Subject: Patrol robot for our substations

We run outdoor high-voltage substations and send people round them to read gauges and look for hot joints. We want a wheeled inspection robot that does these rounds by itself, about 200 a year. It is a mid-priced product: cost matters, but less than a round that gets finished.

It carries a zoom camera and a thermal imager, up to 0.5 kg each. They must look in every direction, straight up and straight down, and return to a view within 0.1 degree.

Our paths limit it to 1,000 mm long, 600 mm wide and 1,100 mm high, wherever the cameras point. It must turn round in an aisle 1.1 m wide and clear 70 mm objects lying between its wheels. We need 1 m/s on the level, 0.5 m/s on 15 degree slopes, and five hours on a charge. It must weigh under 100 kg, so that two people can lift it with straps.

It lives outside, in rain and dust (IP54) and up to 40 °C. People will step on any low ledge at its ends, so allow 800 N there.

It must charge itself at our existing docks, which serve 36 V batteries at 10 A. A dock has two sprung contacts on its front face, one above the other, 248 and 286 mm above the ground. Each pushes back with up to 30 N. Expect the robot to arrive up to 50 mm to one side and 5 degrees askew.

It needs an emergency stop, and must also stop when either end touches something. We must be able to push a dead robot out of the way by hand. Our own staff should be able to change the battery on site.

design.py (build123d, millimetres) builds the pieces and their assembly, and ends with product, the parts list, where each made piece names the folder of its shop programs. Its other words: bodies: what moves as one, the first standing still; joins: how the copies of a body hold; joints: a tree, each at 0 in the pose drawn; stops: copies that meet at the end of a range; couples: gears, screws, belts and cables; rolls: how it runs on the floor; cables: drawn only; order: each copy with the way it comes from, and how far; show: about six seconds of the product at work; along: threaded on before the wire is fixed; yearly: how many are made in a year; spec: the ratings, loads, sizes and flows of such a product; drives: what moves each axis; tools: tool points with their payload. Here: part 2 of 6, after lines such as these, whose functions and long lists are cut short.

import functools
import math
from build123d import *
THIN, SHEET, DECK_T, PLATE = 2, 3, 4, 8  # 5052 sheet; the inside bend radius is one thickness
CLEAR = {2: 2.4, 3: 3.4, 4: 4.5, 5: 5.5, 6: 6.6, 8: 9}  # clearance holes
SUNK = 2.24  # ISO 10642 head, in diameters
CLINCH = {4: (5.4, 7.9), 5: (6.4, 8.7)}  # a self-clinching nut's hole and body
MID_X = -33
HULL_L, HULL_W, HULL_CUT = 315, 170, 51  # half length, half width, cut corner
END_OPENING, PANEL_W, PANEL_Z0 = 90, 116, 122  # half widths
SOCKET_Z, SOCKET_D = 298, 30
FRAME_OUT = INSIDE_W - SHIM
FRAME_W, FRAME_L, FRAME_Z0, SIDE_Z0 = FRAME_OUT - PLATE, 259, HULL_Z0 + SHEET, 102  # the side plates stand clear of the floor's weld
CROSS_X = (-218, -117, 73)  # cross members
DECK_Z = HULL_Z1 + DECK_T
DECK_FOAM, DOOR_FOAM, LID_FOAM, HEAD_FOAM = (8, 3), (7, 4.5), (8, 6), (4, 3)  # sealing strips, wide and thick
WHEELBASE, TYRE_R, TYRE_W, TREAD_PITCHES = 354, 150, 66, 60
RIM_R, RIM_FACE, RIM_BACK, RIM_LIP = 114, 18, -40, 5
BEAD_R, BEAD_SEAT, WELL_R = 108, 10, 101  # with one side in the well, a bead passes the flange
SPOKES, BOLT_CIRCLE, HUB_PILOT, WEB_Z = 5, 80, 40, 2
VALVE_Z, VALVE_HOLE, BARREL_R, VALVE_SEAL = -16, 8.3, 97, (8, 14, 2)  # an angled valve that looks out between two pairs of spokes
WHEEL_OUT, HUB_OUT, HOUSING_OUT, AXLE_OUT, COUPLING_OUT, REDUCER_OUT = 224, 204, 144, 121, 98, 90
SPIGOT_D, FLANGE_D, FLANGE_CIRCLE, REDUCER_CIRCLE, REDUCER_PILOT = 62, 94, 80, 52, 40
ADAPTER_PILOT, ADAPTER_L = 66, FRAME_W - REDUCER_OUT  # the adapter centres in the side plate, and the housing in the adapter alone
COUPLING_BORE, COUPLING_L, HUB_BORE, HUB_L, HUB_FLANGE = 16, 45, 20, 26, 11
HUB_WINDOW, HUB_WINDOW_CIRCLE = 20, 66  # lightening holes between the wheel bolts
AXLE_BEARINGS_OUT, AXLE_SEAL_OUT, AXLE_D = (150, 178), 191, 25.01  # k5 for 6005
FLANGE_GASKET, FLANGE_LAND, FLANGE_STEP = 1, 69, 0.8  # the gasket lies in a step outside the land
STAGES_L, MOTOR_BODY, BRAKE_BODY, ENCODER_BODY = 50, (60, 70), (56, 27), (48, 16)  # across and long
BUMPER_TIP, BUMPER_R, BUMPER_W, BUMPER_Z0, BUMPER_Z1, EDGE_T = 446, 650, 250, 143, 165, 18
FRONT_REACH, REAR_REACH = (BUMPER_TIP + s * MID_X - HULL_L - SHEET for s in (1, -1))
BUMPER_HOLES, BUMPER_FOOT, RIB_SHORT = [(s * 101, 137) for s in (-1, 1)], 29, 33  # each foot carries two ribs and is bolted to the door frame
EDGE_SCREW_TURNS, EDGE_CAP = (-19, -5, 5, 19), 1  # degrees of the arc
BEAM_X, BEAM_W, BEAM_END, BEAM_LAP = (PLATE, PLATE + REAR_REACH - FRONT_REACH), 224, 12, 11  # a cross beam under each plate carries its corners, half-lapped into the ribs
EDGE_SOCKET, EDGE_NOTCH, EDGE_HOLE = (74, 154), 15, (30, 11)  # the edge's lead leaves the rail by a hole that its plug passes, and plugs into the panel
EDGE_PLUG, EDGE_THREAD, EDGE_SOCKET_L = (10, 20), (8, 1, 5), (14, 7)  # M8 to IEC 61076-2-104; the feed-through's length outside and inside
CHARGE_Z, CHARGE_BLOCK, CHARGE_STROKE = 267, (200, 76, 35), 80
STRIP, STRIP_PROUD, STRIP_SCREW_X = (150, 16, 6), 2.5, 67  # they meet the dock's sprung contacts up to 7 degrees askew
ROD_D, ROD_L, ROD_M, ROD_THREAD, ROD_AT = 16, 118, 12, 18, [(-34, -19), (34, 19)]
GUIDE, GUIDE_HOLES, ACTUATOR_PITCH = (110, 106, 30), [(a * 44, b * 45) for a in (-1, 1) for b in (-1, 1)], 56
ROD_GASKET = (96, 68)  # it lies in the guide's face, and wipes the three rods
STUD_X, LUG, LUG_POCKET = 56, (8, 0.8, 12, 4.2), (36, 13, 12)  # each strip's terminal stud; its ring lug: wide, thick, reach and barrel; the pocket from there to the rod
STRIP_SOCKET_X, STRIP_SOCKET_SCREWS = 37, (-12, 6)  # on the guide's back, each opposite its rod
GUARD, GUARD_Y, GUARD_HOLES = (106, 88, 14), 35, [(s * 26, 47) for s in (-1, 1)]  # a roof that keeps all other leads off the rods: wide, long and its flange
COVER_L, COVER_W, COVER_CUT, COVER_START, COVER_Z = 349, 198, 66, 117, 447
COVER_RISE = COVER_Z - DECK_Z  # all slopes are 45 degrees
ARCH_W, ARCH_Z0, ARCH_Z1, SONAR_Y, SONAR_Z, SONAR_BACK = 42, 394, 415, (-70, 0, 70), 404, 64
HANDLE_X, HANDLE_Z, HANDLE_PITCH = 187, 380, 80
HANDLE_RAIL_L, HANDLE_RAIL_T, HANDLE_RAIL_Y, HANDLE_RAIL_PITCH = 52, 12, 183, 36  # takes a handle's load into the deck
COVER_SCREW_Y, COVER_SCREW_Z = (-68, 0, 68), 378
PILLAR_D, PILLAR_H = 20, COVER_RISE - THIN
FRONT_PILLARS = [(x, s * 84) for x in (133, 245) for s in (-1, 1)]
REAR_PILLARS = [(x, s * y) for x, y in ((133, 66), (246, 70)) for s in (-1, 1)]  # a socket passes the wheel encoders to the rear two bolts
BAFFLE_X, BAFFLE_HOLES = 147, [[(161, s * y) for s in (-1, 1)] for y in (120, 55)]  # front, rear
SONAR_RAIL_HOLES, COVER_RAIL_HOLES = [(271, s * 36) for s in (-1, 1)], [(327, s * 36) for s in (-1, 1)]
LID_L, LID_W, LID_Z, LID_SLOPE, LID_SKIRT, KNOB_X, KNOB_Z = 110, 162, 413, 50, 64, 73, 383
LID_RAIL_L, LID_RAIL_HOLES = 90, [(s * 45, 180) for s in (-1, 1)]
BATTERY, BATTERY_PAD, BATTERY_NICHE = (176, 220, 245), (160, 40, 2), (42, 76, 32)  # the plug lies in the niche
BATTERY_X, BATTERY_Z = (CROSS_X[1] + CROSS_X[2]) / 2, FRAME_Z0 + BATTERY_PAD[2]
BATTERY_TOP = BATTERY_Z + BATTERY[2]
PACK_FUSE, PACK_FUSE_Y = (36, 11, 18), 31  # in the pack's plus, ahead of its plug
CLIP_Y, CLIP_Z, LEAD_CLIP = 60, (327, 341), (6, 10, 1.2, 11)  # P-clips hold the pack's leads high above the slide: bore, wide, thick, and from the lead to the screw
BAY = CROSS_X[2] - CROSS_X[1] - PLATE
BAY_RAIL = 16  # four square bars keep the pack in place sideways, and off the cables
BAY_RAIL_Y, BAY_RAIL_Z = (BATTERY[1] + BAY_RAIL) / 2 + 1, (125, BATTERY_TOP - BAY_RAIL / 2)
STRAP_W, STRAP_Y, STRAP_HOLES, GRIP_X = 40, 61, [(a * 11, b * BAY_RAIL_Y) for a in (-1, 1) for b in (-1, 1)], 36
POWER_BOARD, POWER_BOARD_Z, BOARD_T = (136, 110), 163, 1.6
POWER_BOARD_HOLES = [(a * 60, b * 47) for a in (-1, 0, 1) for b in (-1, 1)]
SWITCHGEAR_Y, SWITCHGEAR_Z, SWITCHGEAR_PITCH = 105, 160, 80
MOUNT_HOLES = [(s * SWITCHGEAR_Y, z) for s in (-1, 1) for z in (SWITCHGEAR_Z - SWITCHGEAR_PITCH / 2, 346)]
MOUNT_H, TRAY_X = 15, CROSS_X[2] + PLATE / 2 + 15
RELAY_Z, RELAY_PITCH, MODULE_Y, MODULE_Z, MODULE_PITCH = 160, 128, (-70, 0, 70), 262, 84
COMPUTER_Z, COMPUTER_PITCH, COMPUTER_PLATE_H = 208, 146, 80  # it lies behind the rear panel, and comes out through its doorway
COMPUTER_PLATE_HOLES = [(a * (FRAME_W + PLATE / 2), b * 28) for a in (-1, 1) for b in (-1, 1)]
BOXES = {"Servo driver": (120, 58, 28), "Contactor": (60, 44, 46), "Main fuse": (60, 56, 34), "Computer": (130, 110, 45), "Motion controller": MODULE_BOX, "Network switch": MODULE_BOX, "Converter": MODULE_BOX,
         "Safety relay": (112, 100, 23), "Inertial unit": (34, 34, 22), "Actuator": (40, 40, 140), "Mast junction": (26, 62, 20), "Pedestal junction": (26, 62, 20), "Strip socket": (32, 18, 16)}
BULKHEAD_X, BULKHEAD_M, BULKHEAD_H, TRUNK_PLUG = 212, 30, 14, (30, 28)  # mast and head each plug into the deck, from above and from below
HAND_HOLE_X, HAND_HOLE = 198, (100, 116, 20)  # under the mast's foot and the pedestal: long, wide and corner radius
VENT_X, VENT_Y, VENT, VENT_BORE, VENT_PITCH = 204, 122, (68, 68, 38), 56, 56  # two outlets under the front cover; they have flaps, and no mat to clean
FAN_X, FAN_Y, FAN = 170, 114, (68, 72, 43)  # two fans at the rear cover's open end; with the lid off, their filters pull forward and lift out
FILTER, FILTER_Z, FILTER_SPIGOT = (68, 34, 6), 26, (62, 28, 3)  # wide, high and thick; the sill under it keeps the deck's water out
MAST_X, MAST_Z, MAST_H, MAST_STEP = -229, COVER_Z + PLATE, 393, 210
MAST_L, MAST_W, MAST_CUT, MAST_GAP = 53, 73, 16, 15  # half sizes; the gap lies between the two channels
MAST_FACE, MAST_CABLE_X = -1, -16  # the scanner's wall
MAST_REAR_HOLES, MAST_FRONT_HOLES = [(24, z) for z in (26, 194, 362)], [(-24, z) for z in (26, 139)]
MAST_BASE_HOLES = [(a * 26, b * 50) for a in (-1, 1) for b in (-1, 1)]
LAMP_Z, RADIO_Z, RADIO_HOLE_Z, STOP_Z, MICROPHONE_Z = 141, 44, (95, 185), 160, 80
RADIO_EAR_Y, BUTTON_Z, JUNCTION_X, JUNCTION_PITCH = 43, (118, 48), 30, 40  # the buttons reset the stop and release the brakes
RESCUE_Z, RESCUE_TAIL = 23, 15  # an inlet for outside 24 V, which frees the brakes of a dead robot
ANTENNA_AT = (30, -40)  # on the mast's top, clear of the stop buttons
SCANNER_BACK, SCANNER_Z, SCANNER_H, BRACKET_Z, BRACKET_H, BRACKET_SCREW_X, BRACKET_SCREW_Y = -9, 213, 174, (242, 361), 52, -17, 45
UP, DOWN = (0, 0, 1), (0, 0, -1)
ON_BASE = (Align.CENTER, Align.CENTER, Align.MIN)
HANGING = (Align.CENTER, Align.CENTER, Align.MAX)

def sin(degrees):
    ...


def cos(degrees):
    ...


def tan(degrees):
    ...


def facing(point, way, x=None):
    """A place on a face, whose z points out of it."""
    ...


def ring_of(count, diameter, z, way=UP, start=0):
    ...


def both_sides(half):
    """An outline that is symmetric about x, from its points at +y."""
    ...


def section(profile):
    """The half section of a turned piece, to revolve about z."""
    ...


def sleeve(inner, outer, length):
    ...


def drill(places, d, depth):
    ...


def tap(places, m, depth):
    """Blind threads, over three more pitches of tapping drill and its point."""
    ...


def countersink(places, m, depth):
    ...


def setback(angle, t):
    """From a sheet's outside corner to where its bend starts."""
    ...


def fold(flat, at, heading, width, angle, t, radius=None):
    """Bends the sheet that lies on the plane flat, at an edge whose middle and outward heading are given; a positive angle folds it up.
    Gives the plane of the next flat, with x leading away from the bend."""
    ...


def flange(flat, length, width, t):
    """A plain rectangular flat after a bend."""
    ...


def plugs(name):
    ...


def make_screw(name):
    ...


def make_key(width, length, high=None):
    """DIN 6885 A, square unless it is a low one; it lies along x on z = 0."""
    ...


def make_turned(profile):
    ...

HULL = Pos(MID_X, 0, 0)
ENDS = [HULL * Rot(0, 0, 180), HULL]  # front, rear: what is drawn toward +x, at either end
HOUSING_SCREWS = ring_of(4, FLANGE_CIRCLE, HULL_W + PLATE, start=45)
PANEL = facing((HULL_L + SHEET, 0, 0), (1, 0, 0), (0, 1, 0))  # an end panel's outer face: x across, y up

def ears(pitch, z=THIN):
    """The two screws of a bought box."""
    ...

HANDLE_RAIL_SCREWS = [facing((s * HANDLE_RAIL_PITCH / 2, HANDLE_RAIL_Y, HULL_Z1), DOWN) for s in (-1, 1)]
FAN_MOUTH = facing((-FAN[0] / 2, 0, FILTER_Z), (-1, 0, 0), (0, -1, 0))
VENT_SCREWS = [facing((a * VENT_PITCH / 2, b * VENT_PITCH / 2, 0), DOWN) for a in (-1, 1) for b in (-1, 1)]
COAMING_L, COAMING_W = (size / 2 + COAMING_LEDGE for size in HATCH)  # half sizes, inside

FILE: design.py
def make_lid_seal():
    wide, thick = LID_FOAM
    with BuildPart() as seal:
        with BuildSketch(Plane.XY.offset(LID_Z - THIN)):
            Rectangle(2 * COAMING_L + THIN + wide, 2 * COAMING_W + THIN + wide)
            Rectangle(2 * COAMING_L + THIN - wide, 2 * COAMING_W + THIN - wide, mode=Mode.SUBTRACT)
        extrude(amount=-thick)
    return seal.part


PILLAR_THREAD = (8, 18)
PILLAR = [(0, 0), (PILLAR_D, 0, 0.5), (PILLAR_D, PILLAR_H, 0.5), (0, PILLAR_H)]
PEDESTAL_PILLAR = [(10, 0), *PILLAR[1:3], (10, PILLAR_H)]


def make_pillar():
    with BuildPart() as pillar:
        revolve(section(PILLAR), Axis.Z)
        tap([Pos(0, 0, PILLAR_H), facing((0, 0, 0), DOWN)], *PILLAR_THREAD)
    return pillar.part


def make_pedestal_pillar():
    with BuildPart() as pillar:
        revolve(section(PEDESTAL_PILLAR), Axis.Z)
    return pillar.part


def make_bulkhead():
    low = -BULKHEAD_H
    with BuildPart() as body:
        revolve(section([(0, low + 9), (20, low + 9), (20, low), (BULKHEAD_M, low, 1), (BULKHEAD_M, 0), (44, 0), (44, BULKHEAD_H, 1), (20, BULKHEAD_H), (20, BULKHEAD_H - 9), (0, BULKHEAD_H - 9)]), Axis.Z)
        plugs("Bulkhead")
    return body.part


def make_trunk_plug():
    d, long = TRUNK_PLUG
    return make_turned([(0, -8), (20, -8, 0.8), (20, 0), (d, 0, 0.5), (d, 12, 0.5), (d - 4, 12), (d - 4, long, 1), (0, long)])


def make_air_outlet():
    """A louvred hood whose sill keeps the deck's water out; its non-return flap is not drawn."""
    with BuildPart() as hood:
        add(make_slab(VENT, 8))
        drill([facing((0, 0, 0), DOWN)], VENT_BORE, VENT[2] - 3)
        with Locations(*[Pos(0, 0, z) * Rot(0, 0, turn) for z in (19, 25.5, 32) for turn in (0, 90)]):
            Box(VENT[0], 38, 4.5, mode=Mode.SUBTRACT)
        drill(VENT_SCREWS, 3, 8)
    return hood.part


def make_fan():
    with BuildPart() as hood:
        add(make_slab(FAN, 2))
        drill([facing((0, 0, 0), DOWN)], VENT_BORE, FAN[2] - 3)
        with Locations(FAN_MOUTH):
            Box(*FILTER_SPIGOT[:2], FAN[0] / 2, align=HANGING, mode=Mode.SUBTRACT)
        add([FAN_MOUTH * bead for bead in filter_beads()], mode=Mode.SUBTRACT)
        drill(VENT_SCREWS, 3, 8)
        Box(VENT_BORE + 2, 4, THIN, align=ON_BASE)
        revolve(section([(0, 0), (24, 0), (24, THIN), (8, THIN), (8, 11), (0, 11)]), Axis.Z)
    return hood.part


def filter_beads():
    """They stand 0.4 proud of the spigot's sides, and snap into the hood."""
    return [Solid.make_cylinder(1, 12, Plane((s * (FILTER_SPIGOT[0] / 2 - 0.6), -6, 1.2 - FILTER_SPIGOT[2]), z_dir=(0, 1, 0))) for s in (-1, 1)]


def make_fan_filter():
    """A louvred frame with a tab to pull it by; its pleated mat is not drawn."""
    wide, high, thick = FILTER
    with BuildPart() as frame:
        add(make_slab(FILTER, 2))
        Box(FILTER_SPIGOT[0] - 0.2, FILTER_SPIGOT[1] - 0.2, FILTER_SPIGOT[2], align=HANGING)
        add(filter_beads())
        with Locations((0, high / 2, thick)):
            Box(20, 14, THIN, align=(Align.CENTER, Align.MIN, Align.MAX))
        with GridLocations(1, 6.5, 1, 4):
            Box(FILTER_SPIGOT[0] - 5, 5, 3 * thick, mode=Mode.SUBTRACT)
    return frame.part


def make_fan_rotor():
    with BuildPart() as rotor:
        revolve(section([(8.05, 3), (24, 3), (24, 14, 1), (0, 14), (0, 11), (8.05, 11)]), Axis.Z)
        with Locations(*[Rot(0, 0, k * 360 / 7) * Pos(18.5, 0, 8.5) * Rot(40, 0, 0) for k in range(7)]):
            Box(16, 12, 1)
    return rotor.part


# ==== Bumpers, drawn from the end panel's face toward +x
BUMPERS = [end * Pos(HULL_L + SHEET, 0, 0) for end in ENDS]
BUMPER_ARCS = [at * Pos(reach - BUMPER_R, 0, BUMPER_Z0) for at, reach in zip(BUMPERS, (FRONT_REACH, REAR_REACH))]
RAIL_R, BUMPER_TURN = BUMPER_R - EDGE_T, math.degrees(math.asin(BUMPER_W / BUMPER_R))
RAIL_H = BUMPER_Z1 - SHEET - BUMPER_Z0
EDGE_SCREWS = [Rot(0, 0, turn) * facing((RAIL_R - SHEET, 0, RAIL_H / 2), (-1, 0, 0)) for turn in EDGE_SCREW_TURNS]
EDGE_CAP_SCREWS = [Rot(0, 0, s * BUMPER_TURN) * facing((RAIL_R + EDGE_T / 2, 0, (BUMPER_Z1 - BUMPER_Z0) / 2), (0, s, 0)) for s in (-1, 1)]
EDGE_LEAD = Rot(0, 0, math.degrees(math.asin(EDGE_HOLE[0] / RAIL_R))) * facing((RAIL_R, 0, EDGE_SOCKET[1] - BUMPER_Z0), (1, 0, 0))
RIB_Y = [y + s * (BUMPER_FOOT - SHEET) / 2 for y, _ in BUMPER_HOLES for s in (-1, 1)]


def make_bumper_plate(reach):
    top, wing = Plane.XY.offset(BUMPER_Z1 - SHEET), reach - FRONT_REACH + 2 * SHEET
    tip = (reach - BUMPER_R + RAIL_R * cos(BUMPER_TURN), RAIL_R * sin(BUMPER_TURN))
    half = [(0, PANEL_W), *([(wing, 178)] if reach > FRONT_REACH else []), (wing, 222), (wing + 18, tip[1]), tip]
    with BuildPart() as plate:
        with BuildSketch(top):
            with BuildLine():
                Polyline(*[(x, -y) for x, y in half[::-1]], *half)
                ThreePointArc(tip, (reach - EDGE_T, 0), (tip[0], -tip[1]))
            make_face()
        extrude(amount=SHEET)
    return plate.part


def make_front_bumper():
    return make_bumper_plate(FRONT_REACH)


def make_rear_bumper():
    return make_bumper_plate(REAR_REACH)


def make_bumper_rail():
    with BuildPart() as rail:
        with BuildSketch(Plane.XZ.rotated((0, 0, -BUMPER_TURN))):
            with Locations((RAIL_R - SHEET, 0)):
                Rectangle(SHEET, RAIL_H, align=Align.MIN)
        revolve(axis=Axis.Z, revolution_arc=2 * BUMPER_TURN)
        drill([at * Pos(0, 0, 1) for at in EDGE_SCREWS], CLEAR[4], SHEET + 2)
        drill([EDGE_LEAD * Pos(0, 0, 1)], EDGE_HOLE[1], SHEET + 2)
    return rail.part


def make_bumper_foot():
    with BuildPart() as foot:
        with BuildSketch(Plane.YZ):
            with Locations((0, PANEL_Z0)):
                Rectangle(BUMPER_FOOT, BUMPER_Z1 - SHEET - PANEL_Z0, align=(Align.CENTER, Align.MIN))
            with Locations((0, BUMPER_HOLES[0][1])):
                Circle(CLEAR[8] / 2, mode=Mode.SUBTRACT)
        extrude(amount=PLATE)
    return foot.part


def make_bumper_rib(reach, beam):
    top, tip = BUMPER_Z1 - SHEET, reach - RIB_SHORT
    with BuildPart() as rib:
        with BuildSketch(Plane.XZ):
            Polygon((PLATE, PANEL_Z0), (tip, top - 14), (tip, top), (PLATE, top), align=None)
            with Locations((beam, top - BEAM_LAP)):
                Rectangle(SHEET, top - PANEL_Z0, align=(Align.MIN, Align.MAX), mode=Mode.SUBTRACT)
        extrude(amount=SHEET / 2, both=True)
    return rib.part


def make_bumper_beam():
    top = BUMPER_Z1 - SHEET
    half = [(PANEL_W + 15, PANEL_Z0), (BEAM_W, top - BEAM_END), (BEAM_W, top)]
    with BuildPart() as beam:
        with BuildSketch(Plane.YZ):
            Polygon(*half, *[(-y, z) for y, z in half[::-1]], align=None)
            with Locations(*[(y, top) for y in RIB_Y]):
                Rectangle(SHEET + 0.2, 2 * BEAM_LAP, mode=Mode.SUBTRACT)
            with Locations((EDGE_SOCKET[0], top)):
                SlotCenterToCenter(2 * (top - EDGE_SOCKET[1]), EDGE_NOTCH, rotation=90, mode=Mode.SUBTRACT)
            with Locations(*BUMPER_HOLES):
                Circle(CLEAR[8] / 2, mode=Mode.SUBTRACT)  # for the bolts in front, and for their key behind
        extrude(amount=SHEET)
    return beam.part


def make_front_rib():
    return make_bumper_rib(FRONT_REACH, BEAM_X[0])


def make_rear_rib():
    return make_bumper_rib(REAR_REACH, BEAM_X[1])


def make_safety_edge():
    with BuildPart() as edge:
        for turn, arc, proud in ((-BUMPER_TURN, EDGE_CAP, 1), (EDGE_CAP - BUMPER_TURN, 2 * (BUMPER_TURN - EDGE_CAP), 0), (BUMPER_TURN - EDGE_CAP, EDGE_CAP, 1)):  # a cap at each end
            with BuildSketch(Plane.XZ.rotated((0, 0, turn))) as profile:
                with Locations((RAIL_R, -proud)):
                    Rectangle(EDGE_T + proud, BUMPER_Z1 - BUMPER_Z0 + 2 * proud, align=Align.MIN)
                fillet(profile.vertices().group_by(Axis.X)[-1], 7 + proud)
            revolve(axis=Axis.Z, revolution_arc=arc)
        with Locations(*EDGE_CAP_SCREWS):
            add(make_screw("ISO7380 M4x8"))
        drill([at * Pos(0, 0, -SHEET + 0.1) for at in EDGE_SCREWS], 4, 7)
    return edge.part


def make_edge_socket():
    """A sealed feed-through: a socket outside, and pins in the threaded neck inside."""
    (m, _, nose), (out, neck) = EDGE_THREAD, EDGE_SOCKET_L
    return make_turned([(0, -neck - nose), (m, -neck - nose, 0.5), (m, 0), (12, 0), (12, out, 0.5), (m, out), (m, out - nose - 0.5), (0, out - nose - 0.5)])


def make_panel_plug():
    (m, _, nose), (d, long) = EDGE_THREAD, EDGE_PLUG
    return make_turned([(0, 0), (m, 0), (m, -nose), (d, -nose, 0.3), (d, 0.6 * long), (0.6 * d, long), (0, long)])


# ==== Wheel and drive
HOUSING = [(47, 0, 0.8), (SPIGOT_D - 0.03, 0, 1), (SPIGOT_D - 0.03, 26), (FLANGE_LAND, 26), (FLANGE_LAND, 26 + FLANGE_STEP), (FLANGE_D, 26 + FLANGE_STEP, 0.3), (FLANGE_D, 34, 0.5), (60, 34), (60, 56, 2), (32, 56), (32, 54), (40, 54), (40, 46, 0.6), (47, 46),
           (47, 6), (49.5, 6), (49.5, 4.15), (47, 4.15)]  # H7 for 6005, H8 for the seal, groove for DIN 472
AXLE = [(0, 0), (15.98, 0, 0.8), (15.98, 24), (AXLE_D, 24, 1), (AXLE_D, 27.7), (23.9, 27.7), (23.9, 29), (AXLE_D, 29), (AXLE_D, 69), (30, 69, 0.3), (30, 83, 1), (19.98, 83), (19.98, 108.5, 0.8), (0, 108.5)]
AXLE_SEATS = [AXLE[k][0] for k in (1, 3, 9, 11)]  # ground: coupling, bearings, seal and hub
HUB = [(HUB_BORE, 0, 0.5), (36, 0, 0.5), (36, 20 - HUB_FLANGE), (98, 20 - HUB_FLANGE, 0.5), (98, 20, 0.5), (HUB_PILOT - 0.05, 20), (HUB_PILOT - 0.05, HUB_L, 1), (HUB_BORE, HUB_L, 0.5)]
HUB_WASHER = [(CLEAR[8], 0), (34, 0, 0.5), (34, 6, 0.5), (SUNK * 8, 6), (CLEAR[8], 6 - (SUNK * 8 - CLEAR[8]) / 2)]
COUPLING = [(COUPLING_BORE, 0, 0.5), (32, 0, 0.5), (32, COUPLING_L, 0.5), (COUPLING_BORE, COUPLING_L, 0.8)]
ADAPTER = [(REDUCER_PILOT, 0, 0.5), (72, 0, 0.5), (72, ADAPTER_L - 12), (FLANGE_D, ADAPTER_L - 12, 0.5), (FLANGE_D, ADAPTER_L, 0.5), (ADAPTER_PILOT - 0.04, ADAPTER_L),
           (ADAPTER_PILOT - 0.04, ADAPTER_L + 7.5, 0.5), (SPIGOT_D, ADAPTER_L + 7.5, 0.8), (SPIGOT_D, 47), (REDUCER_PILOT, 47)]
AXLE_SPACER, AXLE_THREAD = sleeve(42, 46.9, 16), (8, 16)
KEY_L, KEY_DEPTH, HUB_KEYWAY = 20, {5: 3, 6: 3.5}, {5: 2.3, 6: 2.8}  # DIN 6885
AXLE_KEYS = {5: facing((8 - KEY_DEPTH[5], 0, 12), (1, 0, 0), UP), 6: facing((10 - KEY_DEPTH[6], 0, 96), (1, 0, 0), UP)}
REDUCER_SCREWS = ring_of(4, REDUCER_CIRCLE, 47, start=45)
COUPLING_SCREW = facing((0, 16, 10), (0, 1, 0))
WHEEL_BOLTS = ring_of(SPOKES, BOLT_CIRCLE, 9)
VALVE = Rot(0, 0, 180 / SPOKES) * facing((WELL_R, 0, VALVE_Z), (-1, 0, 0), UP)
VALVE_SEAT = WELL_R - BARREL_R - 0.2


def make_bearing_housing():
    with BuildPart() as housing:
        revolve(section(HOUSING), Axis.Z)
        drill([Pos(0, 0, -HOUSING_OUT) * at for at in HOUSING_SCREWS], CLEAR[6], PLATE)
    return housing.part


def make_flange_gasket():
    with BuildPart() as gasket:
        revolve(section(sleeve(FLANGE_LAND + 0.6, FLANGE_D, FLANGE_GASKET)), Axis.Z)
        drill(ring_of(4, FLANGE_CIRCLE, FLANGE_GASKET, start=45), CLEAR[6], FLANGE_GASKET)
    return gasket.part


def make_axle_spacer():
    with BuildPart() as spacer:
        revolve(section(AXLE_SPACER), Axis.Z)
    return spacer.part


def make_axle():
    with BuildPart() as axle:
        revolve(section(AXLE), Axis.Z)
        for width, at in AXLE_KEYS.items():
            with BuildSketch(Plane(at)):
                SlotOverall(KEY_L, width)
            extrude(amount=width, mode=Mode.SUBTRACT)
        tap([Pos(0, 0, AXLE[-1][1])], *AXLE_THREAD)
    return axle.part


def keyway(bore, width, length, depth=None, turn=0):
    Box(bore / 2 + (depth or HUB_KEYWAY[width]), width, length, rotation=(0, 0, turn), align=(Align.MIN, Align.CENTER, Align.MIN), mode=Mode.SUBTRACT)


def make_wheel_hub():
    with BuildPart() as hub:
        revolve(section(HUB), Axis.Z)
        keyway(HUB_BORE, 6, HUB_L)
        drill(ring_of(SPOKES, BOLT_CIRCLE, WHEEL_OUT - HUB_OUT), 8, HUB_FLANGE)
        drill(ring_of(SPOKES, HUB_WINDOW_CIRCLE, WHEEL_OUT - HUB_OUT, start=180 / SPOKES), HUB_WINDOW, HUB_FLANGE)
    return hub.part


def make_hub_washer():
    with BuildPart() as washer:
        revolve(section(HUB_WASHER), Axis.Z)
    return washer.part


def make_coupling():
    with BuildPart() as coupling:
        revolve(section(COUPLING), Axis.Z)
        keyway(COUPLING_BORE, 5, COUPLING_L)
        drill([COUPLING_SCREW], 5, 10)
    return coupling.part


def make_motor_adapter():
    with BuildPart() as adapter:
        revolve(section(ADAPTER), Axis.Z)
        drill(REDUCER_SCREWS, CLEAR[5], 47)
        drill(ring_of(4, FLANGE_CIRCLE, ADAPTER_L, start=45), 6, 12)
        drill(ring_of(2, FLANGE_CIRCLE, ADAPTER_L), 5, 12)
        drill([Pos(0, 0, COUPLING_OUT - REDUCER_OUT) * COUPLING_SCREW * Pos(0, 0, 20)], 6, 18)  # for a key to the coupling's screw
    return adapter.part


def make_reducer():
    with BuildPart() as reducer:
        with BuildSketch():
            RectangleRounded(70, 70, 8)
        extrude(amount=-70)
        Cylinder(REDUCER_PILOT / 2 - 0.02, 3, align=ON_BASE)
        with Locations(MOTOR_AXIS):
            Cylinder(31, STAGES_L, align=ON_BASE)  # the two planetary stages
        drill([Pos(0, 0, 3)], 16.1, 33)
        drill(ring_of(4, REDUCER_CIRCLE, 0, start=45), 5, 10)
    return reducer.part


def make_reducer_shaft():
    with BuildPart() as shaft:
        revolve(section([(0, -30), (15.98, -30), (15.98, 29, 0.8), (0, 29)]), Axis.Z)
        add(facing((8 - KEY_DEPTH[5], 0, 18), (1, 0, 0), UP) * make_key(5, KEY_L))
    return shaft.part


MOTOR_AXIS = facing((0, 35, -35), (0, 1, 0), (1, 0, 0))


def make_wheel_motor():
    with BuildPart() as motor:
        with BuildSketch() as body:
            Rectangle(MOTOR_BODY[0], MOTOR_BODY[0])
            chamfer(body.vertices(), 7)
        extrude(amount=MOTOR_BODY[1])
        plugs("Wheel motor")
    return motor.part


def make_motor_can(name, d, length):
    """The brake or the encoder on a wheel motor's back."""
    with BuildPart() as can:
        Cylinder(d / 2, length, align=ON_BASE)
        plugs(name)
    return can.part


def make_box_unit(name, pitch, fins=0):
    """A bought box on a base plate with two screw ears along x."""
    size = BOXES[name]
    with BuildPart() as unit:
        with BuildSketch():
            RectangleRounded(*size[:2], 3)
        extrude(amount=size[2])
        with BuildSketch():
            SlotCenterToCenter(pitch, 12)
        extrude(amount=THIN)
        drill(ears(pitch), CLEAR[4], THIN)
        if fins:
            with Locations((0, 0, size[2])), GridLocations(size[0] / (fins + 1), 1, fins, 1):
                Box(size[0] / (fins + 1) / 2, size[1], 8, align=HANGING, mode=Mode.SUBTRACT)
        plugs(name)
    return unit.part


RIM_TOP = RIM_FACE - 2  # the spokes' face


def rim_windows():
    """The two openings of every spoke pair, which widen toward the face."""
    openings = []
    for turn, shapes in ((180 / SPOKES, ((53, 4.5, 92, 22), (45, 5.5, 105, 32))), (0, ((63, 5.5, 83, 7.5), (55, 8, 95, 12)))):
        with BuildPart() as opening:
            for z, (inner, narrow, outer, wide) in zip((WEB_Z, RIM_FACE + 2), shapes):
                with BuildSketch(Plane.XY.offset(z).rotated((0, 0, turn))) as outline:
                    end = math.sqrt(outer**2 - wide**2)
                    with BuildLine():
                        Polyline((end, wide), (inner, narrow), (inner, -narrow), (end, -wide))
                        ThreePointArc((end, -wide), (outer, 0), (end, wide))
                    make_face()
                    fillet(outline.vertices(), 3)
            loft(ruled=True)
        openings.append(opening.part)
    return [Rot(0, 0, k * 360 / SPOKES) * opening for k in range(SPOKES) for opening in openings]


RIM_BOSS = 100
RIM_INSIDE = [(RIM_BOSS + 0.6, 1), (RIM_BOSS + 2, 1.7), (RIM_BOSS + 4, WEB_Z), (2 * 93, WEB_Z), (2 * 95.3, WEB_Z - 1), (2 * 96.3, WEB_Z - 3.3), (2 * 97.8, RIM_BACK)]  # as cast
RIM_FRONT = [(2 * RIM_R, RIM_FACE, 1), (216, RIM_FACE), (210, RIM_TOP), (58, RIM_TOP), (52, RIM_FACE), (36, RIM_FACE), (30, RIM_FACE - 1), (0, RIM_FACE - 1)]
RIM_RECESS = 13
RIM_WELL = [(2 * r, z + s * step) for z, s in ((RIM_BACK, 1), (RIM_FACE, -1)) for r, step in ((RIM_R, RIM_LIP), (BEAD_R, RIM_LIP), (BEAD_R, RIM_LIP + BEAD_SEAT), (WELL_R, RIM_LIP + BEAD_SEAT))[::s]]


def make_rim():
    with BuildPart() as rim:
        revolve(section([(0, RIM_RECESS), (HUB_PILOT, RIM_RECESS), (HUB_PILOT, 0, 0.8), (RIM_BOSS, 0), *RIM_INSIDE, (2 * RIM_R, RIM_BACK, 1), *RIM_WELL, *RIM_FRONT]), Axis.Z)
        add(rim_windows(), mode=Mode.SUBTRACT)
        drill(WHEEL_BOLTS, CLEAR[8], 9)
        drill(ring_of(SPOKES, BOLT_CIRCLE, RIM_TOP), 20, RIM_TOP - 9)
        drill(ring_of(SPOKES, 72, RIM_TOP, start=180 / SPOKES), 4.5, 4)
        drill([VALVE * Pos(0, 0, WELL_R - BARREL_R + 2)], VALVE_HOLE, WELL_R - BARREL_R + 3)
    return rim.part


def make_valve():
    collar, elbow = VALVE_SEAT + VALVE_SEAL[2], 19
    with BuildPart() as valve:
        revolve(section([(3, -7), (8, -7, 0.6), (8, collar), (14, collar), (14, collar + 2.5, 1), (9, collar + 2.5), (9, elbow + 4.5, 1.5), (0, elbow + 4.5), (0, elbow), (3, elbow)]), Axis.Z)
        with Locations(facing((0, 0, elbow), (1, 0, 0))):
            add(make_turned([(0, 2), (7.7, 2), (7.7, 9), (9.5, 9), (9.5, 19, 1), (0, 19)]))
    return valve.part


TREAD = [((-30, 142.5), (-19.3, 147.6)), ((-16.7, 148.2), (-7.3, 149.8)), ((-4.7, 150), (4.7, 150)), ((7.3, 149.8), (16.7, 148.2)), ((19.3, 147.6), (30, 142.5))]  # rows of blocks: z and radius at both edges


def tread_row(edges, stagger):
    tooth = ((0, -0.37), (0, 0.37), (1, 0.37), (1, 0.63))
    corners = [(sunk, (k + u + stagger) * 360 / TREAD_PITCHES) for k in range(TREAD_PITCHES) for sunk, u in tooth]
    a, b = ([(d * cos(turn), d * sin(turn), z) for sunk, turn in corners for d in [r - sunk * (1.5 if abs(z) > 25 else 4)]] for z, r in edges)
    return Solid(Shell([Face(Wire.make_polygon(face)) for face in [a, b, *[(a[k - 1], a[k], b[k], b[k - 1]) for k in range(len(a))]]]))


def make_tyre():
    bead, side = (RIM_FACE - RIM_BACK) / 2 - RIM_LIP, TYRE_W / 2
    with BuildPart() as tyre:
        with BuildSketch(Plane.XZ):
            with BuildLine():
                Polyline((140.5, side - 2.5), (143, 18), (145, 6), (145, 0), (0, 0), (0, side - 4), (RIM_R, side - 4))
                ThreePointArc((RIM_R, side - 4), (128, side), (140.5, side - 2.5))
            make_face()
            mirror(about=Plane.XZ)
        revolve(axis=Axis.Z)
        add([tread_row(row, n % 2 / 2) for n, row in enumerate(TREAD)], clean=False)
        air = [(0, side), (2 * RIM_R + 4, side), (2 * RIM_R + 0.6, bead), (2 * BEAD_R - 0.6, bead), (2 * BEAD_R - 0.6, bead - 8), (226, bead - 8), (236, 22), (256, 25), (272, 18), (276, 6)]
        revolve(section([*air, *[(d, -z) for d, z in air[::-1]]]), Axis.Z, mode=Mode.SUBTRACT, clean=False)
    return tyre.part


# ==== Charging slide, drawn from the front panel's face: x across, y up, z outward; only the block shows
CHARGER = ENDS[0] * PANEL * Pos(0, CHARGE_Z, 0)
STRIPS = [Pos(0, y, CHARGE_BLOCK[2] + STRIP_PROUD) * Rot(0, 0, turn) for (_, y), turn in zip(ROD_AT, (180, 0))]
STRIP_SCREWS = [at * ear for at in STRIPS for ear in ears(2 * STRIP_SCREW_X, 0)]
GUIDE_BACK = -SHEET - GUIDE[2]
ACTUATOR = facing((0, 0, GUIDE_BACK), DOWN, (0, 1, 0))
STRIP_BACK = CHARGE_BLOCK[2] + STRIP_PROUD - STRIP[2]
STRIP_STUD = Pos(STUD_X, 0)
STRIP_LUG = facing((STUD_X, 0, -STRIP[2]), DOWN, (-1, 0, 0))
LUG_POCKET_X = STUD_X + (LUG_POCKET[1] - LUG_POCKET[0]) / 2
STRIP_SOCKETS = [facing((s * STRIP_SOCKET_X, -y, GUIDE_BACK), DOWN, (s, 0, 0)) for s, (_, y) in zip((-1, 1), ROD_AT)]
TERMINAL_SCREWS = [Pos(x, 0, BOXES["Strip socket"][2]) for x in STRIP_SOCKET_SCREWS]
GUARD_SCREWS = [facing((x, y, GUIDE_BACK - THIN), DOWN) for x, y in GUARD_HOLES]
ROD_STOP, ACTUATOR_ROD_D = GUIDE_BACK - CHARGE_STROKE, 12
GUIDE_ROD = [(8, -ROD_L), (ROD_D, -ROD_L, 0.8), (ROD_D, ROD_STOP - 1.1), (15.2, ROD_STOP - 1.1), (15.2, ROD_STOP), (ROD_D, ROD_STOP), (ROD_D, 0), (10.5, 0), (10.5, 2), (ROD_M, 2), (ROD_M, ROD_THREAD, 0.7), (8, ROD_THREAD)]

def make_charge_block():
    with BuildPart() as block:
        with BuildSketch():
            RectangleRounded(*CHARGE_BLOCK[:2], 10)
        extrude(amount=CHARGE_BLOCK[2])
        fillet(block.edges().group_by(Axis.Z)[-1], 6)
        with BuildSketch(*[Plane(at) for at in STRIPS]):
            SlotOverall(STRIP[0] + 0.4, STRIP[1] + 0.4)
        extrude(amount=-STRIP[2], mode=Mode.SUBTRACT)
        with BuildSketch(*[Plane(at * Pos(LUG_POCKET_X, 0, -STRIP[2])) for at in STRIPS]):
            SlotOverall(*LUG_POCKET[:2])
        extrude(amount=-LUG_POCKET[2], mode=Mode.SUBTRACT)
        tap([at * Pos(0, 0, -STRIP[2]) for at in STRIP_SCREWS], 4, 12)
        drill([facing((x, y, 0), DOWN) for x, y in ROD_AT], ROD_M, STRIP_BACK - LUG_POCKET[2])
        drill([Pos(0, 0, CHARGE_BLOCK[2])], 18, CHARGE_BLOCK[2] - 12)
        drill([Pos(0, 0, 12)], CLEAR[6], 12)
    return block.part


def make_charge_strip():
    with BuildPart() as strip:
        with BuildSketch():
            SlotOverall(*STRIP[:2])
        extrude(amount=-STRIP[2])
        countersink([*ears(2 * STRIP_SCREW_X, 0), STRIP_STUD], 4, STRIP[2])
    return strip.part


def make_ring_lug():
    """DIN 46234, 4-2.5."""
    wide, thick, reach, barrel = LUG
    with BuildPart() as lug:
        with BuildSketch():
            Circle(wide / 2)
            Rectangle(reach / 2 + 1, barrel - 0.4, align=(Align.MIN, Align.CENTER))
            Circle(4.3 / 2, mode=Mode.SUBTRACT)
        extrude(amount=thick)
        mouth = facing((reach, 0, barrel / 2 + 0.1), (1, 0, 0))
        with Locations(mouth):
            Cylinder(barrel / 2, reach / 2, align=HANGING)
        drill([mouth], 2.6, reach / 2 - 1)
    return lug.part


def make_strip_socket():
    with BuildPart() as block:
        add(make_slab(BOXES["Strip socket"], 2))
        drill(TERMINAL_SCREWS, CLEAR[3], BOXES["Strip socket"][2])
        plugs("Strip socket")
    return block.part


def make_slide_guard():
    wide, long, high = GUARD
    roof = Plane((0, GUARD_Y, GUIDE_BACK - 2 * THIN), UP, (0, 1, 0))
    with BuildPart() as guard:
        with BuildSketch(roof) as outline:
            Rectangle(long, wide, align=(Align.MAX, Align.CENTER))
            fillet(outline.vertices().group_by(Axis.X)[0], 8)
        extrude(amount=THIN)
        flange(fold(roof, (0, 0), 0, wide, 90, THIN), high, wide, THIN)
        drill(GUARD_SCREWS, CLEAR[4], THIN)
    return guard.part


def make_guide_rod():
    with BuildPart() as rod:
        revolve(section(GUIDE_ROD), Axis.Z)
    return rod.part


def make_charge_guide():
    with BuildPart() as guide:
        Box(*GUIDE, align=HANGING)
        drill(ROD_AT, ROD_D + 0.15, GUIDE[2])
        drill([(0, 0)], 14, GUIDE[2])
        with BuildSketch():
            RectangleRounded(*ROD_GASKET, 8)
        extrude(amount=-FLANGE_STEP, mode=Mode.SUBTRACT)
        tap([Pos(x, y) for x, y in GUIDE_HOLES], 5, 15)
        tap([Pos(0, 0, SHEET) * ACTUATOR * ear for ear in ears(ACTUATOR_PITCH, 0)], 4, 12)
        tap([Pos(0, 0, SHEET + THIN) * at for at in GUARD_SCREWS], 4, 12)
        tap([Pos(0, 0, SHEET) * at * Pos(x, 0) for at in STRIP_SOCKETS for x in STRIP_SOCKET_SCREWS], 3, 10)
    return guide.part


def make_rod_gasket():
    with BuildPart() as gasket:
        with BuildSketch():
            RectangleRounded(ROD_GASKET[0] - 2, ROD_GASKET[1] - 2, 7)
            with Locations(*ROD_AT):
                Circle(ROD_D / 2 - 0.2, mode=Mode.SUBTRACT)
            Circle(ACTUATOR_ROD_D / 2 - 0.2, mode=Mode.SUBTRACT)
        extrude(amount=FLANGE_GASKET)
    return gasket.part


def make_actuator():
    with BuildPart() as case:
        add(make_box_unit("Actuator", ACTUATOR_PITCH))
        drill([facing((0, 0, 0), DOWN)], ACTUATOR_ROD_D + 0.1, CHARGE_STROKE + 20)
    return case.part


def make_actuator_rod():
    with BuildPart() as rod:
        Cylinder(ACTUATOR_ROD_D / 2, CHARGE_STROKE + 20 - GUIDE_BACK, align=HANGING)
        drill([(0, 0)], 6, 14)
    return rod.part


# ==== Battery bay and electronics
STRAP = Pos(BATTERY_X, 0, BATTERY_TOP)
BAY_RAILS = [Pos(BATTERY_X, 0, z) * Rot(0, 0, turn) * Pos(0, BAY_RAIL_Y) for z in BAY_RAIL_Z for turn in (0, 180)]
BAY_RAIL_ENDS = [facing((s * BAY / 2, 0, 0), (s, 0, 0)) for s in (-1, 1)]
BAY_RAIL_SECTION = [(y - BAY_RAIL / 2, z - BAY_RAIL / 2) for y, z in ((0, 0), (BAY_RAIL, 0), (BAY_RAIL, BAY_RAIL), (3, BAY_RAIL), (0, BAY_RAIL - 5))]  # the bevel leads the pack in
POWER_WALL = facing((CROSS_X[0] - PLATE / 2, 0, 0), (-1, 0, 0), (0, -1, 0))  # x across, y up
POWER_POSTS = [POWER_WALL * Pos(x, POWER_BOARD_Z + y) for x, y in POWER_BOARD_HOLES]
CONTACTOR, FUSE = (POWER_WALL * Pos(s * SWITCHGEAR_Y, SWITCHGEAR_Z) * Rot(0, 0, 90) for s in (1, -1))
LEAD_CLIPS = [POWER_WALL * Pos(s * CLIP_Y, CLIP_Z[k]) * Rot(0, 0, 180 * k - 90) for s, k in ((-1, 1), (-1, 0), (1, 1))]  # plus, minus, the socket's lead
CLIP_SCREW = Pos(LEAD_CLIP[3], 0, 2 * LEAD_CLIP[2])
TRAY = facing((TRAY_X, 0, 0), (1, 0, 0), (0, 1, 0))
RELAY = Pos(0, RELAY_Z, SHEET)
COMPUTER_PLATE = HULL * facing((FRAME_L, 0, COMPUTER_Z), (1, 0, 0), (0, 1, 0))
MODULES = [Pos(y, MODULE_Z, SHEET) * Rot(0, 0, 90) for y in MODULE_Y]
TRAY_UNIT_SCREWS = [RELAY * ear for ear in ears(RELAY_PITCH)] + [at * ear for at in MODULES for ear in ears(MODULE_PITCH)]


def make_battery():
    with BuildPart() as battery:
        Box(*BATTERY, align=ON_BASE)
        fillet(battery.edges().filter_by(Axis.Z), 8)
        drill([Pos(0, s * STRAP_Y, BATTERY[2]) for s in (-1, 1)], 6, 10)
        with Locations(((BATTERY_NICHE[0] - BATTERY[0]) / 2, 0, BATTERY[2] - BATTERY_NICHE[2])):
            Box(*BATTERY_NICHE, align=ON_BASE, mode=Mode.SUBTRACT)
            Box(30, 48, 24, align=ON_BASE)  # one keyed plug: power, both charge ports and CAN
            with Locations((0, PACK_FUSE_Y)):
                Box(*PACK_FUSE, align=ON_BASE)  # the fuse's cover
        add([at * battery_handle() for at in ears(2 * GRIP_X, BATTERY[2])])
    return battery.part


def battery_handle():
    with BuildPart() as handle:
        with BuildSketch(Plane.YZ):
            for t, mode in ((THIN, Mode.ADD), (0, Mode.SUBTRACT)):
                RectangleRounded(120 + 2 * t, 76 + 2 * t, 25 + t, mode=mode)
            Rectangle(200, 100, align=(Align.CENTER, Align.MAX), mode=Mode.SUBTRACT)
            with Locations((-70, 0), (70, 0)):
                Rectangle(20, THIN, align=(Align.CENTER, Align.MIN))
        extrude(amount=10, both=True)
    return handle.part


def make_lead_clip():
    bore, wide, thick, reach = LEAD_CLIP
    with BuildPart() as clip:
        with BuildSketch(Plane.XZ):
            Rectangle(reach + wide / 2, 2 * thick, align=Align.MIN)  # both legs, screwed together
            with Locations((0, bore / 2 + thick)):
                Circle(bore / 2 + thick)
                Circle(bore / 2, mode=Mode.SUBTRACT)
        extrude(amount=wide / 2, both=True)
        drill([CLIP_SCREW], CLEAR[4], 2 * thick)
    return clip.part


def make_battery_rail():
    with BuildPart() as rail:
        with BuildSketch(Plane.YZ):
            Polygon(*BAY_RAIL_SECTION, align=None)
        extrude(amount=BAY / 2, both=True)
        tap(BAY_RAIL_ENDS, 5, 14)
        drill([Pos(x, 0, BAY_RAIL / 2) for x, _ in STRAP_HOLES[::2]], 5, BAY_RAIL)
    return rail.part


def make_battery_strap():
    with BuildPart() as strap:
        with BuildSketch():
            RectangleRounded(STRAP_W, 2 * BAY_RAIL_Y + BAY_RAIL, 3)
            with Locations(*STRAP_HOLES):
                Circle(CLEAR[5] / 2, mode=Mode.SUBTRACT)
            with GridLocations(1, 2 * STRAP_Y, 1, 2):
                Circle(CLEAR[6] / 2, mode=Mode.SUBTRACT)
        extrude(amount=SHEET)
    return strap.part


def make_computer_plate():
    with BuildPart() as plate:
        with BuildSketch():
            RectangleRounded(2 * FRAME_OUT, COMPUTER_PLATE_H, 3)
            with Locations(*[(math.copysign(FRAME_OUT, y), z) for y, z in COMPUTER_PLATE_HOLES]):
                SlotCenterToCenter(PLATE, CLEAR[4], mode=Mode.SUBTRACT)
        extrude(amount=SHEET)
        drill(ears(COMPUTER_PITCH, SHEET), CLINCH[4][0], SHEET)
    return plate.part


def make_tray():
    with BuildPart() as tray:
        with BuildSketch():
            with Locations((0, 232)):
                RectangleRounded(250, 250, 6)
            with Locations((-125, 274), (125, 274)):
                RectangleRounded(42, 100, 6, mode=Mode.SUBTRACT)  # cable ways
            with Locations((0, RELAY_Z)):
                RectangleRounded(96, 76, 10, mode=Mode.SUBTRACT)
            with Locations(*[(y, MODULE_Z) for y in MODULE_Y]):
                RectangleRounded(40, 56, 10, mode=Mode.SUBTRACT)
            with Locations((0, 357)):
                RectangleRounded(170, 84, 10, mode=Mode.SUBTRACT)  # to reach the plugs from the battery's bay
            with Locations(*MOUNT_HOLES):
                Circle(CLEAR[4] / 2, mode=Mode.SUBTRACT)
        extrude(amount=SHEET)
        drill(TRAY_UNIT_SCREWS, CLINCH[4][0], THIN + SHEET)
    return tray.part


def make_rubber_mount():
    with BuildPart() as mount:
        revolve(section([(0, -10), (4, -10), (4, 0), (15, 0), (15, MOUNT_H), (4, MOUNT_H), (4, MOUNT_H - 6), (0, MOUNT_H - 6)]), Axis.Z)
    return mount.part


def make_panel_socket(knob):
    """A round panel unit: the charging socket under its cap, or the isolator with its key."""
    with BuildPart() as unit:
        revolve(section([(0, -30), (SOCKET_D, -30), (SOCKET_D, 0), (48, 0), (48, 4, 1), (38, 4), (38, 14, 2), (0, 14)]), Axis.Z)
        if knob:
            with Locations((0, 0, 14)):
                Box(34, 8, 12, align=ON_BASE)
        else:
            with Locations((-24, 0, 4), (24, 0, 4)):
                Box(14, 12, 8, align=ON_BASE)  # the cap's hinge and its lifting tab
    return unit.part


# ==== Covers and lid
def on_slope(z):
    """How far down a cover's flange the height z lies."""
    return (COVER_Z - z) / sin(45) - setback(45, THIN)


HANDLES = [facing((HANDLE_X, s * (COVER_W + DECK_Z - HANDLE_Z), HANDLE_Z), (0, s, 1), (1, 0, 0)) for s in (-1, 1)]
HANDLE_SCREWS = [at * facing((s * HANDLE_PITCH / 2, 0, -THIN), DOWN) for at in HANDLES for s in (-1, 1)]
COVER_SCREWS = [facing((COVER_L + DECK_Z - COVER_SCREW_Z, y, COVER_SCREW_Z), (1, 0, 1)) for y in COVER_SCREW_Y]
SONAR_X, CORNER_Y = COVER_L - SONAR_BACK, COVER_W - COVER_CUT - SONAR_BACK * tan(22.5)
CORNER_SONAR = (COVER_L - COVER_CUT / 2 - SONAR_BACK * cos(45), COVER_W - COVER_CUT / 2 - SONAR_BACK * sin(45))
SONARS = [facing((SONAR_X, y, SONAR_Z), (1, 0, 0), UP) for y in SONAR_Y] + [facing((CORNER_SONAR[0], s * CORNER_SONAR[1], SONAR_Z), (1, s, 0), UP) for s in (-1, 1)]
KNOBS = [facing((s * KNOB_X, LID_W + (LID_Z - KNOB_Z) / tan(LID_SLOPE), KNOB_Z), (0, sin(LID_SLOPE), cos(LID_SLOPE)), (1, 0, 0)) for s in (-1, 1)]


def make_cover(pillars, screws):
    """Five flanges fold down from the top."""
    inset, relief, gap = COVER_RISE + setback(45, THIN), 1.5, 0.05  # the mitres are welded and ground flush
    length, width, cut = COVER_L - inset, COVER_W - inset, COVER_CUT - inset * (2 - math.sqrt(2))
    top, skirt, corner = Plane.XY.offset(COVER_Z - THIN), on_slope(DECK_Z), cut / cos(45)
    near, far = ((THIN * sin(45) + run * cos(45)) * tan(22.5) - gap + relief for run in (0, skirt))  # how far a mitre stands beyond its bend
    side = length - cut - relief - COVER_START
    edges = [((length, 0), 0, 2 * (width - cut - relief), (1, 1), SONAR_Y)]
    edges += [((length - cut / 2, s * (width - cut / 2)), s * 45, corner - 2 * relief, (1, 1), (0,)) for s in (-1, 1)]
    edges += [((COVER_START + side / 2, s * width), s * 90, side, (s > 0, s < 0), ()) for s in (-1, 1)]
    with BuildPart() as cover:
        with BuildSketch(top):
            Polygon(*both_sides([(COVER_START, width), (length - cut, width), (length, width - cut)]), align=None)
            with Locations(*pillars):
                Circle(CLEAR[8] / 2, mode=Mode.SUBTRACT)
            with Locations((HAND_HOLE_X, 0)):
                RectangleRounded(*HAND_HOLE, mode=Mode.SUBTRACT)
        extrude(amount=THIN)
        for at, heading, wide, (right, left), arches in edges:
            with BuildSketch(fold(top, at, heading, wide, -45, THIN)):
                Polygon((0, -wide / 2 - right * near), (skirt, -wide / 2 - right * far), (skirt, wide / 2 + left * far), (0, wide / 2 + left * near), align=None)
                for y in arches:
                    with Locations((on_slope(ARCH_Z1) + ARCH_W / 2, y)):
                        Circle(ARCH_W / 2, mode=Mode.SUBTRACT)
                        Rectangle(ARCH_W / 2, ARCH_W, align=(Align.MIN, Align.CENTER))
                        Rectangle(on_slope(ARCH_Z0) - on_slope(ARCH_Z1) - ARCH_W / 2, ARCH_W, align=(Align.MIN, Align.CENTER), mode=Mode.SUBTRACT)
            extrude(amount=THIN)
        drill(HANDLE_SCREWS + screws, CLEAR[4], THIN)
    return cover.part


def make_front_cover():
    return make_cover(FRONT_PILLARS, [])


def make_rear_cover():
    return make_cover(REAR_PILLARS, COVER_SCREWS)


def make_handle():
    with BuildPart() as handle:
        with BuildSketch(Plane.XZ):
            with BuildLine():
                ThreePointArc((-50, 0), (0, 25), (50, 0))
                ThreePointArc((-33, 0), (0, 16), (33, 0))
                Line((-50, 0), (-33, 0))
                Line((33, 0), (50, 0))
            make_face()
        extrude(amount=7, both=True)
        chamfer(handle.edges().filter_by(GeomType.CIRCLE), 2)
        drill([facing((s * HANDLE_PITCH / 2, 0, 0), DOWN) for s in (-1, 1)], 4, 7)
    return handle.part


def make_sonar_rail():
    low, high = DECK_Z + 2 * THIN, ARCH_Z1 + 5
    wall, half = Plane((SONAR_X - THIN, 0, (low + high) / 2), (0, 1, 0), (1, 0, 0)), CORNER_Y - setback(45, THIN)
    with BuildPart() as rail:
        with BuildSketch(wall):
            Rectangle(2 * half, high - low)
        extrude(amount=THIN)
        for s in (-1, 1):
            flange(fold(wall, (s * half, 0), 90 - 90 * s, high - low, -45, THIN), 44, high - low, THIN)
        flange(fold(wall, (0, (low - high) / 2), -90, 120, -90, THIN), 18, 120, THIN)
        drill(SONARS, 18.3, THIN)
        drill([Pos(x, y, DECK_Z + THIN) for x, y in SONAR_RAIL_HOLES], CLEAR[4], THIN)
    return rail.part


def make_sonar():
    with BuildPart() as sonar:
        revolve(section([(0, -24), (18, -24), (18, 0), (23, 0), (23, 2.5, 0.6), (18, 2.5), (18, 1), (15, 1), (15, 2.5), (0, 2.5)]), Axis.Z)
    return sonar.part


def make_cover_wall(holes, fans):
    low, high, foot = DECK_Z + 2 * THIN, COVER_Z - THIN - 1, 2 * holes[1][1] + 30
    reach = COVER_W + DECK_Z - 4.5  # y + z just inside the slope
    beside, over = FAN_Y - FAN[1] / 2 - 1, DECK_Z + FAN[2] + 1
    wall = Plane.YZ.offset(BAFFLE_X)
    with BuildPart() as baffle:
        with BuildSketch(wall):
            half = [(beside, low), (beside, over), (reach - over - 4, over), (reach - over - 4, over + 4)] if fans else [(160, low), (160, reach - 160)]
            half.append((reach - high, high))
            Polygon(*half, *[(-y, z) for y, z in half[::-1]], align=None)
        extrude(amount=THIN)
        flange(fold(wall, (0, low), -90, foot, 90, THIN), 18, foot, THIN)
        drill([Pos(x, y, DECK_Z + THIN) for x, y in holes], CLEAR[4], THIN)
    return baffle.part


def make_baffle():
    return make_cover_wall(BAFFLE_HOLES[0], False)


def make_fan_baffle():
    return make_cover_wall(BAFFLE_HOLES[1], True)


def bevelled(inner, outer, high, slope, reach):
    """A strip on the deck whose bevel lies under a sloping sheet; reach is where that sheet's underside meets the deck."""
    return [(inner, DECK_Z), (outer, DECK_Z), (outer, DECK_Z + (reach - outer) * tan(slope)), (reach - high / tan(slope), DECK_Z + high), (inner, DECK_Z + high)]


COVER_RAIL_L, COVER_RAIL = 80, bevelled(317, 341, 20, 45, COVER_L - THIN / sin(45))
LID_RAIL = bevelled(168, 190, 28, LID_SLOPE, LID_W + (LID_Z - DECK_Z) / tan(LID_SLOPE) - THIN / sin(LID_SLOPE))


def handle_rail_section():
    """A slanting strip that stands on the deck and lies under the cover's slope."""
    reach, edge, high, back = COVER_W - THIN / sin(45), COVER_W - 8, 22, HANDLE_RAIL_T * sin(45)
    return [(reach - 2 * back, DECK_Z), (edge, DECK_Z), (edge, DECK_Z + reach - edge), (reach - high, DECK_Z + high), (reach - high - back, DECK_Z + high - back)]


def make_handle_rail():
    with BuildPart() as rail:
        with BuildSketch(Plane.YZ):
            Polygon(*handle_rail_section(), align=None)
        extrude(amount=HANDLE_RAIL_L, both=True)
        drill([Pos(-HANDLE_X, 0) * at * Pos(0, 0, HANDLE_RAIL_T) for at in HANDLE_SCREWS[2:]], CLEAR[4], HANDLE_RAIL_T)
        tap([at * Pos(0, 0, -DECK_T) for at in HANDLE_RAIL_SCREWS], 4, 7.2)
    return rail.part


def make_cover_rail():
    with BuildPart() as rail:
        with BuildSketch(Plane.XZ):
            Polygon(*COVER_RAIL, align=None)
        extrude(amount=COVER_RAIL_L, both=True)
        tap([at * Pos(0, 0, -THIN) for at in COVER_SCREWS], 4, 7.5)
        tap([facing((x, y, DECK_Z), DOWN) for x, y in COVER_RAIL_HOLES], 4, 9)
    return rail.part


def make_lid_rail():
    with BuildPart() as rail:
        with BuildSketch(Plane.YZ):
            Polygon(*LID_RAIL, align=None)
        extrude(amount=LID_RAIL_L, both=True)
        tap([at * Pos(0, 0, -THIN) for at in KNOBS], 6, 12)
        tap([facing((x, y, DECK_Z), DOWN) for x, y in LID_RAIL_HOLES], 4, 9)
    return rail.part


def make_lid():
    top, back = Plane.XY.offset(LID_Z - THIN), setback(LID_SLOPE, THIN)
    with BuildPart() as lid:
        with BuildSketch(top):
            Rectangle(2 * LID_L, 2 * (LID_W - back))
        extrude(amount=THIN)
        for s in (-1, 1):
            flange(fold(top, (0, s * (LID_W - back)), s * 90, 2 * LID_L, -LID_SLOPE, THIN), LID_SKIRT - back, 2 * LID_L, THIN)
        drill([Rot(0, 0, turn) * at for turn in (0, 180) for at in KNOBS], 7, THIN)
    return lid.part


def make_knob():
    with BuildPart() as knob:
        with BuildSketch(Plane.XY.offset(6)) as lobes:
            RegularPolygon(18, 6)
            with PolarLocations(29, 6, start_angle=30):
                Circle(14.5, mode=Mode.SUBTRACT)
            fillet(lobes.vertices().filter_by(lambda v: math.hypot(v.X, v.Y) > 17.9), 4)
        extrude(amount=11)
        revolve(section([(0, -12), (6, -12), (6, 0), (14, 0), (18, 6), (25, 17), (18, 18.5), (0, 18.5)]), Axis.Z)
    return knob.part


# ==== Mast
MAST = Pos(MAST_X, 0, MAST_Z)
MAST_SIDES = [facing((0, s * (MAST_W + THIN), 0), (0, s, 0), (-s, 0, 0)) for s in (-1, 1)]
FRONT_MAST_SCREWS, REAR_MAST_SCREWS = ([facing((x, s * (MAST_W + THIN), z), (0, s, 0)) for s in (-1, 1) for x, z in holes] for holes in (MAST_FRONT_HOLES, MAST_REAR_HOLES))
MAST_SCREWS = FRONT_MAST_SCREWS + REAR_MAST_SCREWS
MAST_BASE_SCREWS = [facing((x, y, -PLATE), DOWN) for x, y in MAST_BASE_HOLES]
MAST_FOOT_SCREWS = [Pos(MID_X - x - MAST_X, y) for x, y in FRONT_PILLARS]
STATUS_LAMP = facing((-MAST_L, 0, LAMP_Z), (-1, 0, 0), UP)
RADIO_SCREWS = [facing((MAST_L + THIN, s * RADIO_EAR_Y, z), (1, 0, 0)) for s in (-1, 1) for z in RADIO_HOLE_Z]
JUNCTION = Pos(JUNCTION_X, 0, PLATE)
JUNCTION_SCREWS = [facing((0, s * JUNCTION_PITCH / 2, 0), DOWN) for s in (-1, 1)]
BRACKETS = [Pos(MAST_FACE, 0, z) for z in BRACKET_Z]
BRACKET_SCREWS = [facing((-THIN, s * BRACKET_SCREW_Y, 0), (-1, 0, 0)) for s in (-1, 1)]
SCANNER_SCREWS = [facing((BRACKET_SCREW_X - MAST_FACE, s * (MAST_W + THIN), 0), (0, s, 0)) for s in (-1, 1)]
ANTENNA = Pos(*ANTENNA_AT, MAST_H)
STOP_BUTTONS, MICROPHONE = [at * Pos(0, STOP_Z) for at in MAST_SIDES], MAST_SIDES[1] * Pos(0, MICROPHONE_Z)
BUTTONS = [MAST_SIDES[1] * Pos(0, z) for z in BUTTON_Z]
RESCUE = MAST_SIDES[1] * Pos(0, RESCUE_Z)


def make_mast_channel(s, high, holes):
    back, web = setback(45, SHEET), Plane((s * (MAST_L - SHEET), 0, high / 2), (0, s, 0), (s, 0, 0))
    half, corner = MAST_W - MAST_CUT - back, MAST_CUT / cos(45) - 2 * back
    with BuildPart() as channel:
        with BuildSketch(web):
            Rectangle(2 * half, high)
        extrude(amount=SHEET)
        for side in (-1, 1):
            cut_corner = fold(web, (side * half, 0), 90 - 90 * side, high, -45, SHEET)
            flange(cut_corner, corner, high, SHEET)
            flange(fold(cut_corner, (corner, 0), 0, high, -45, SHEET), MAST_L - MAST_CUT - back - MAST_GAP, high, SHEET)
        drill([at * Pos(0, 0, -THIN) for at in MAST_SCREWS if s * at.position.X > 0], CLINCH[4][0], SHEET)
        for y, z, d in holes:
            drill([facing((s * MAST_L, y, z), (s, 0, 0))], d, SHEET)
    return channel.part
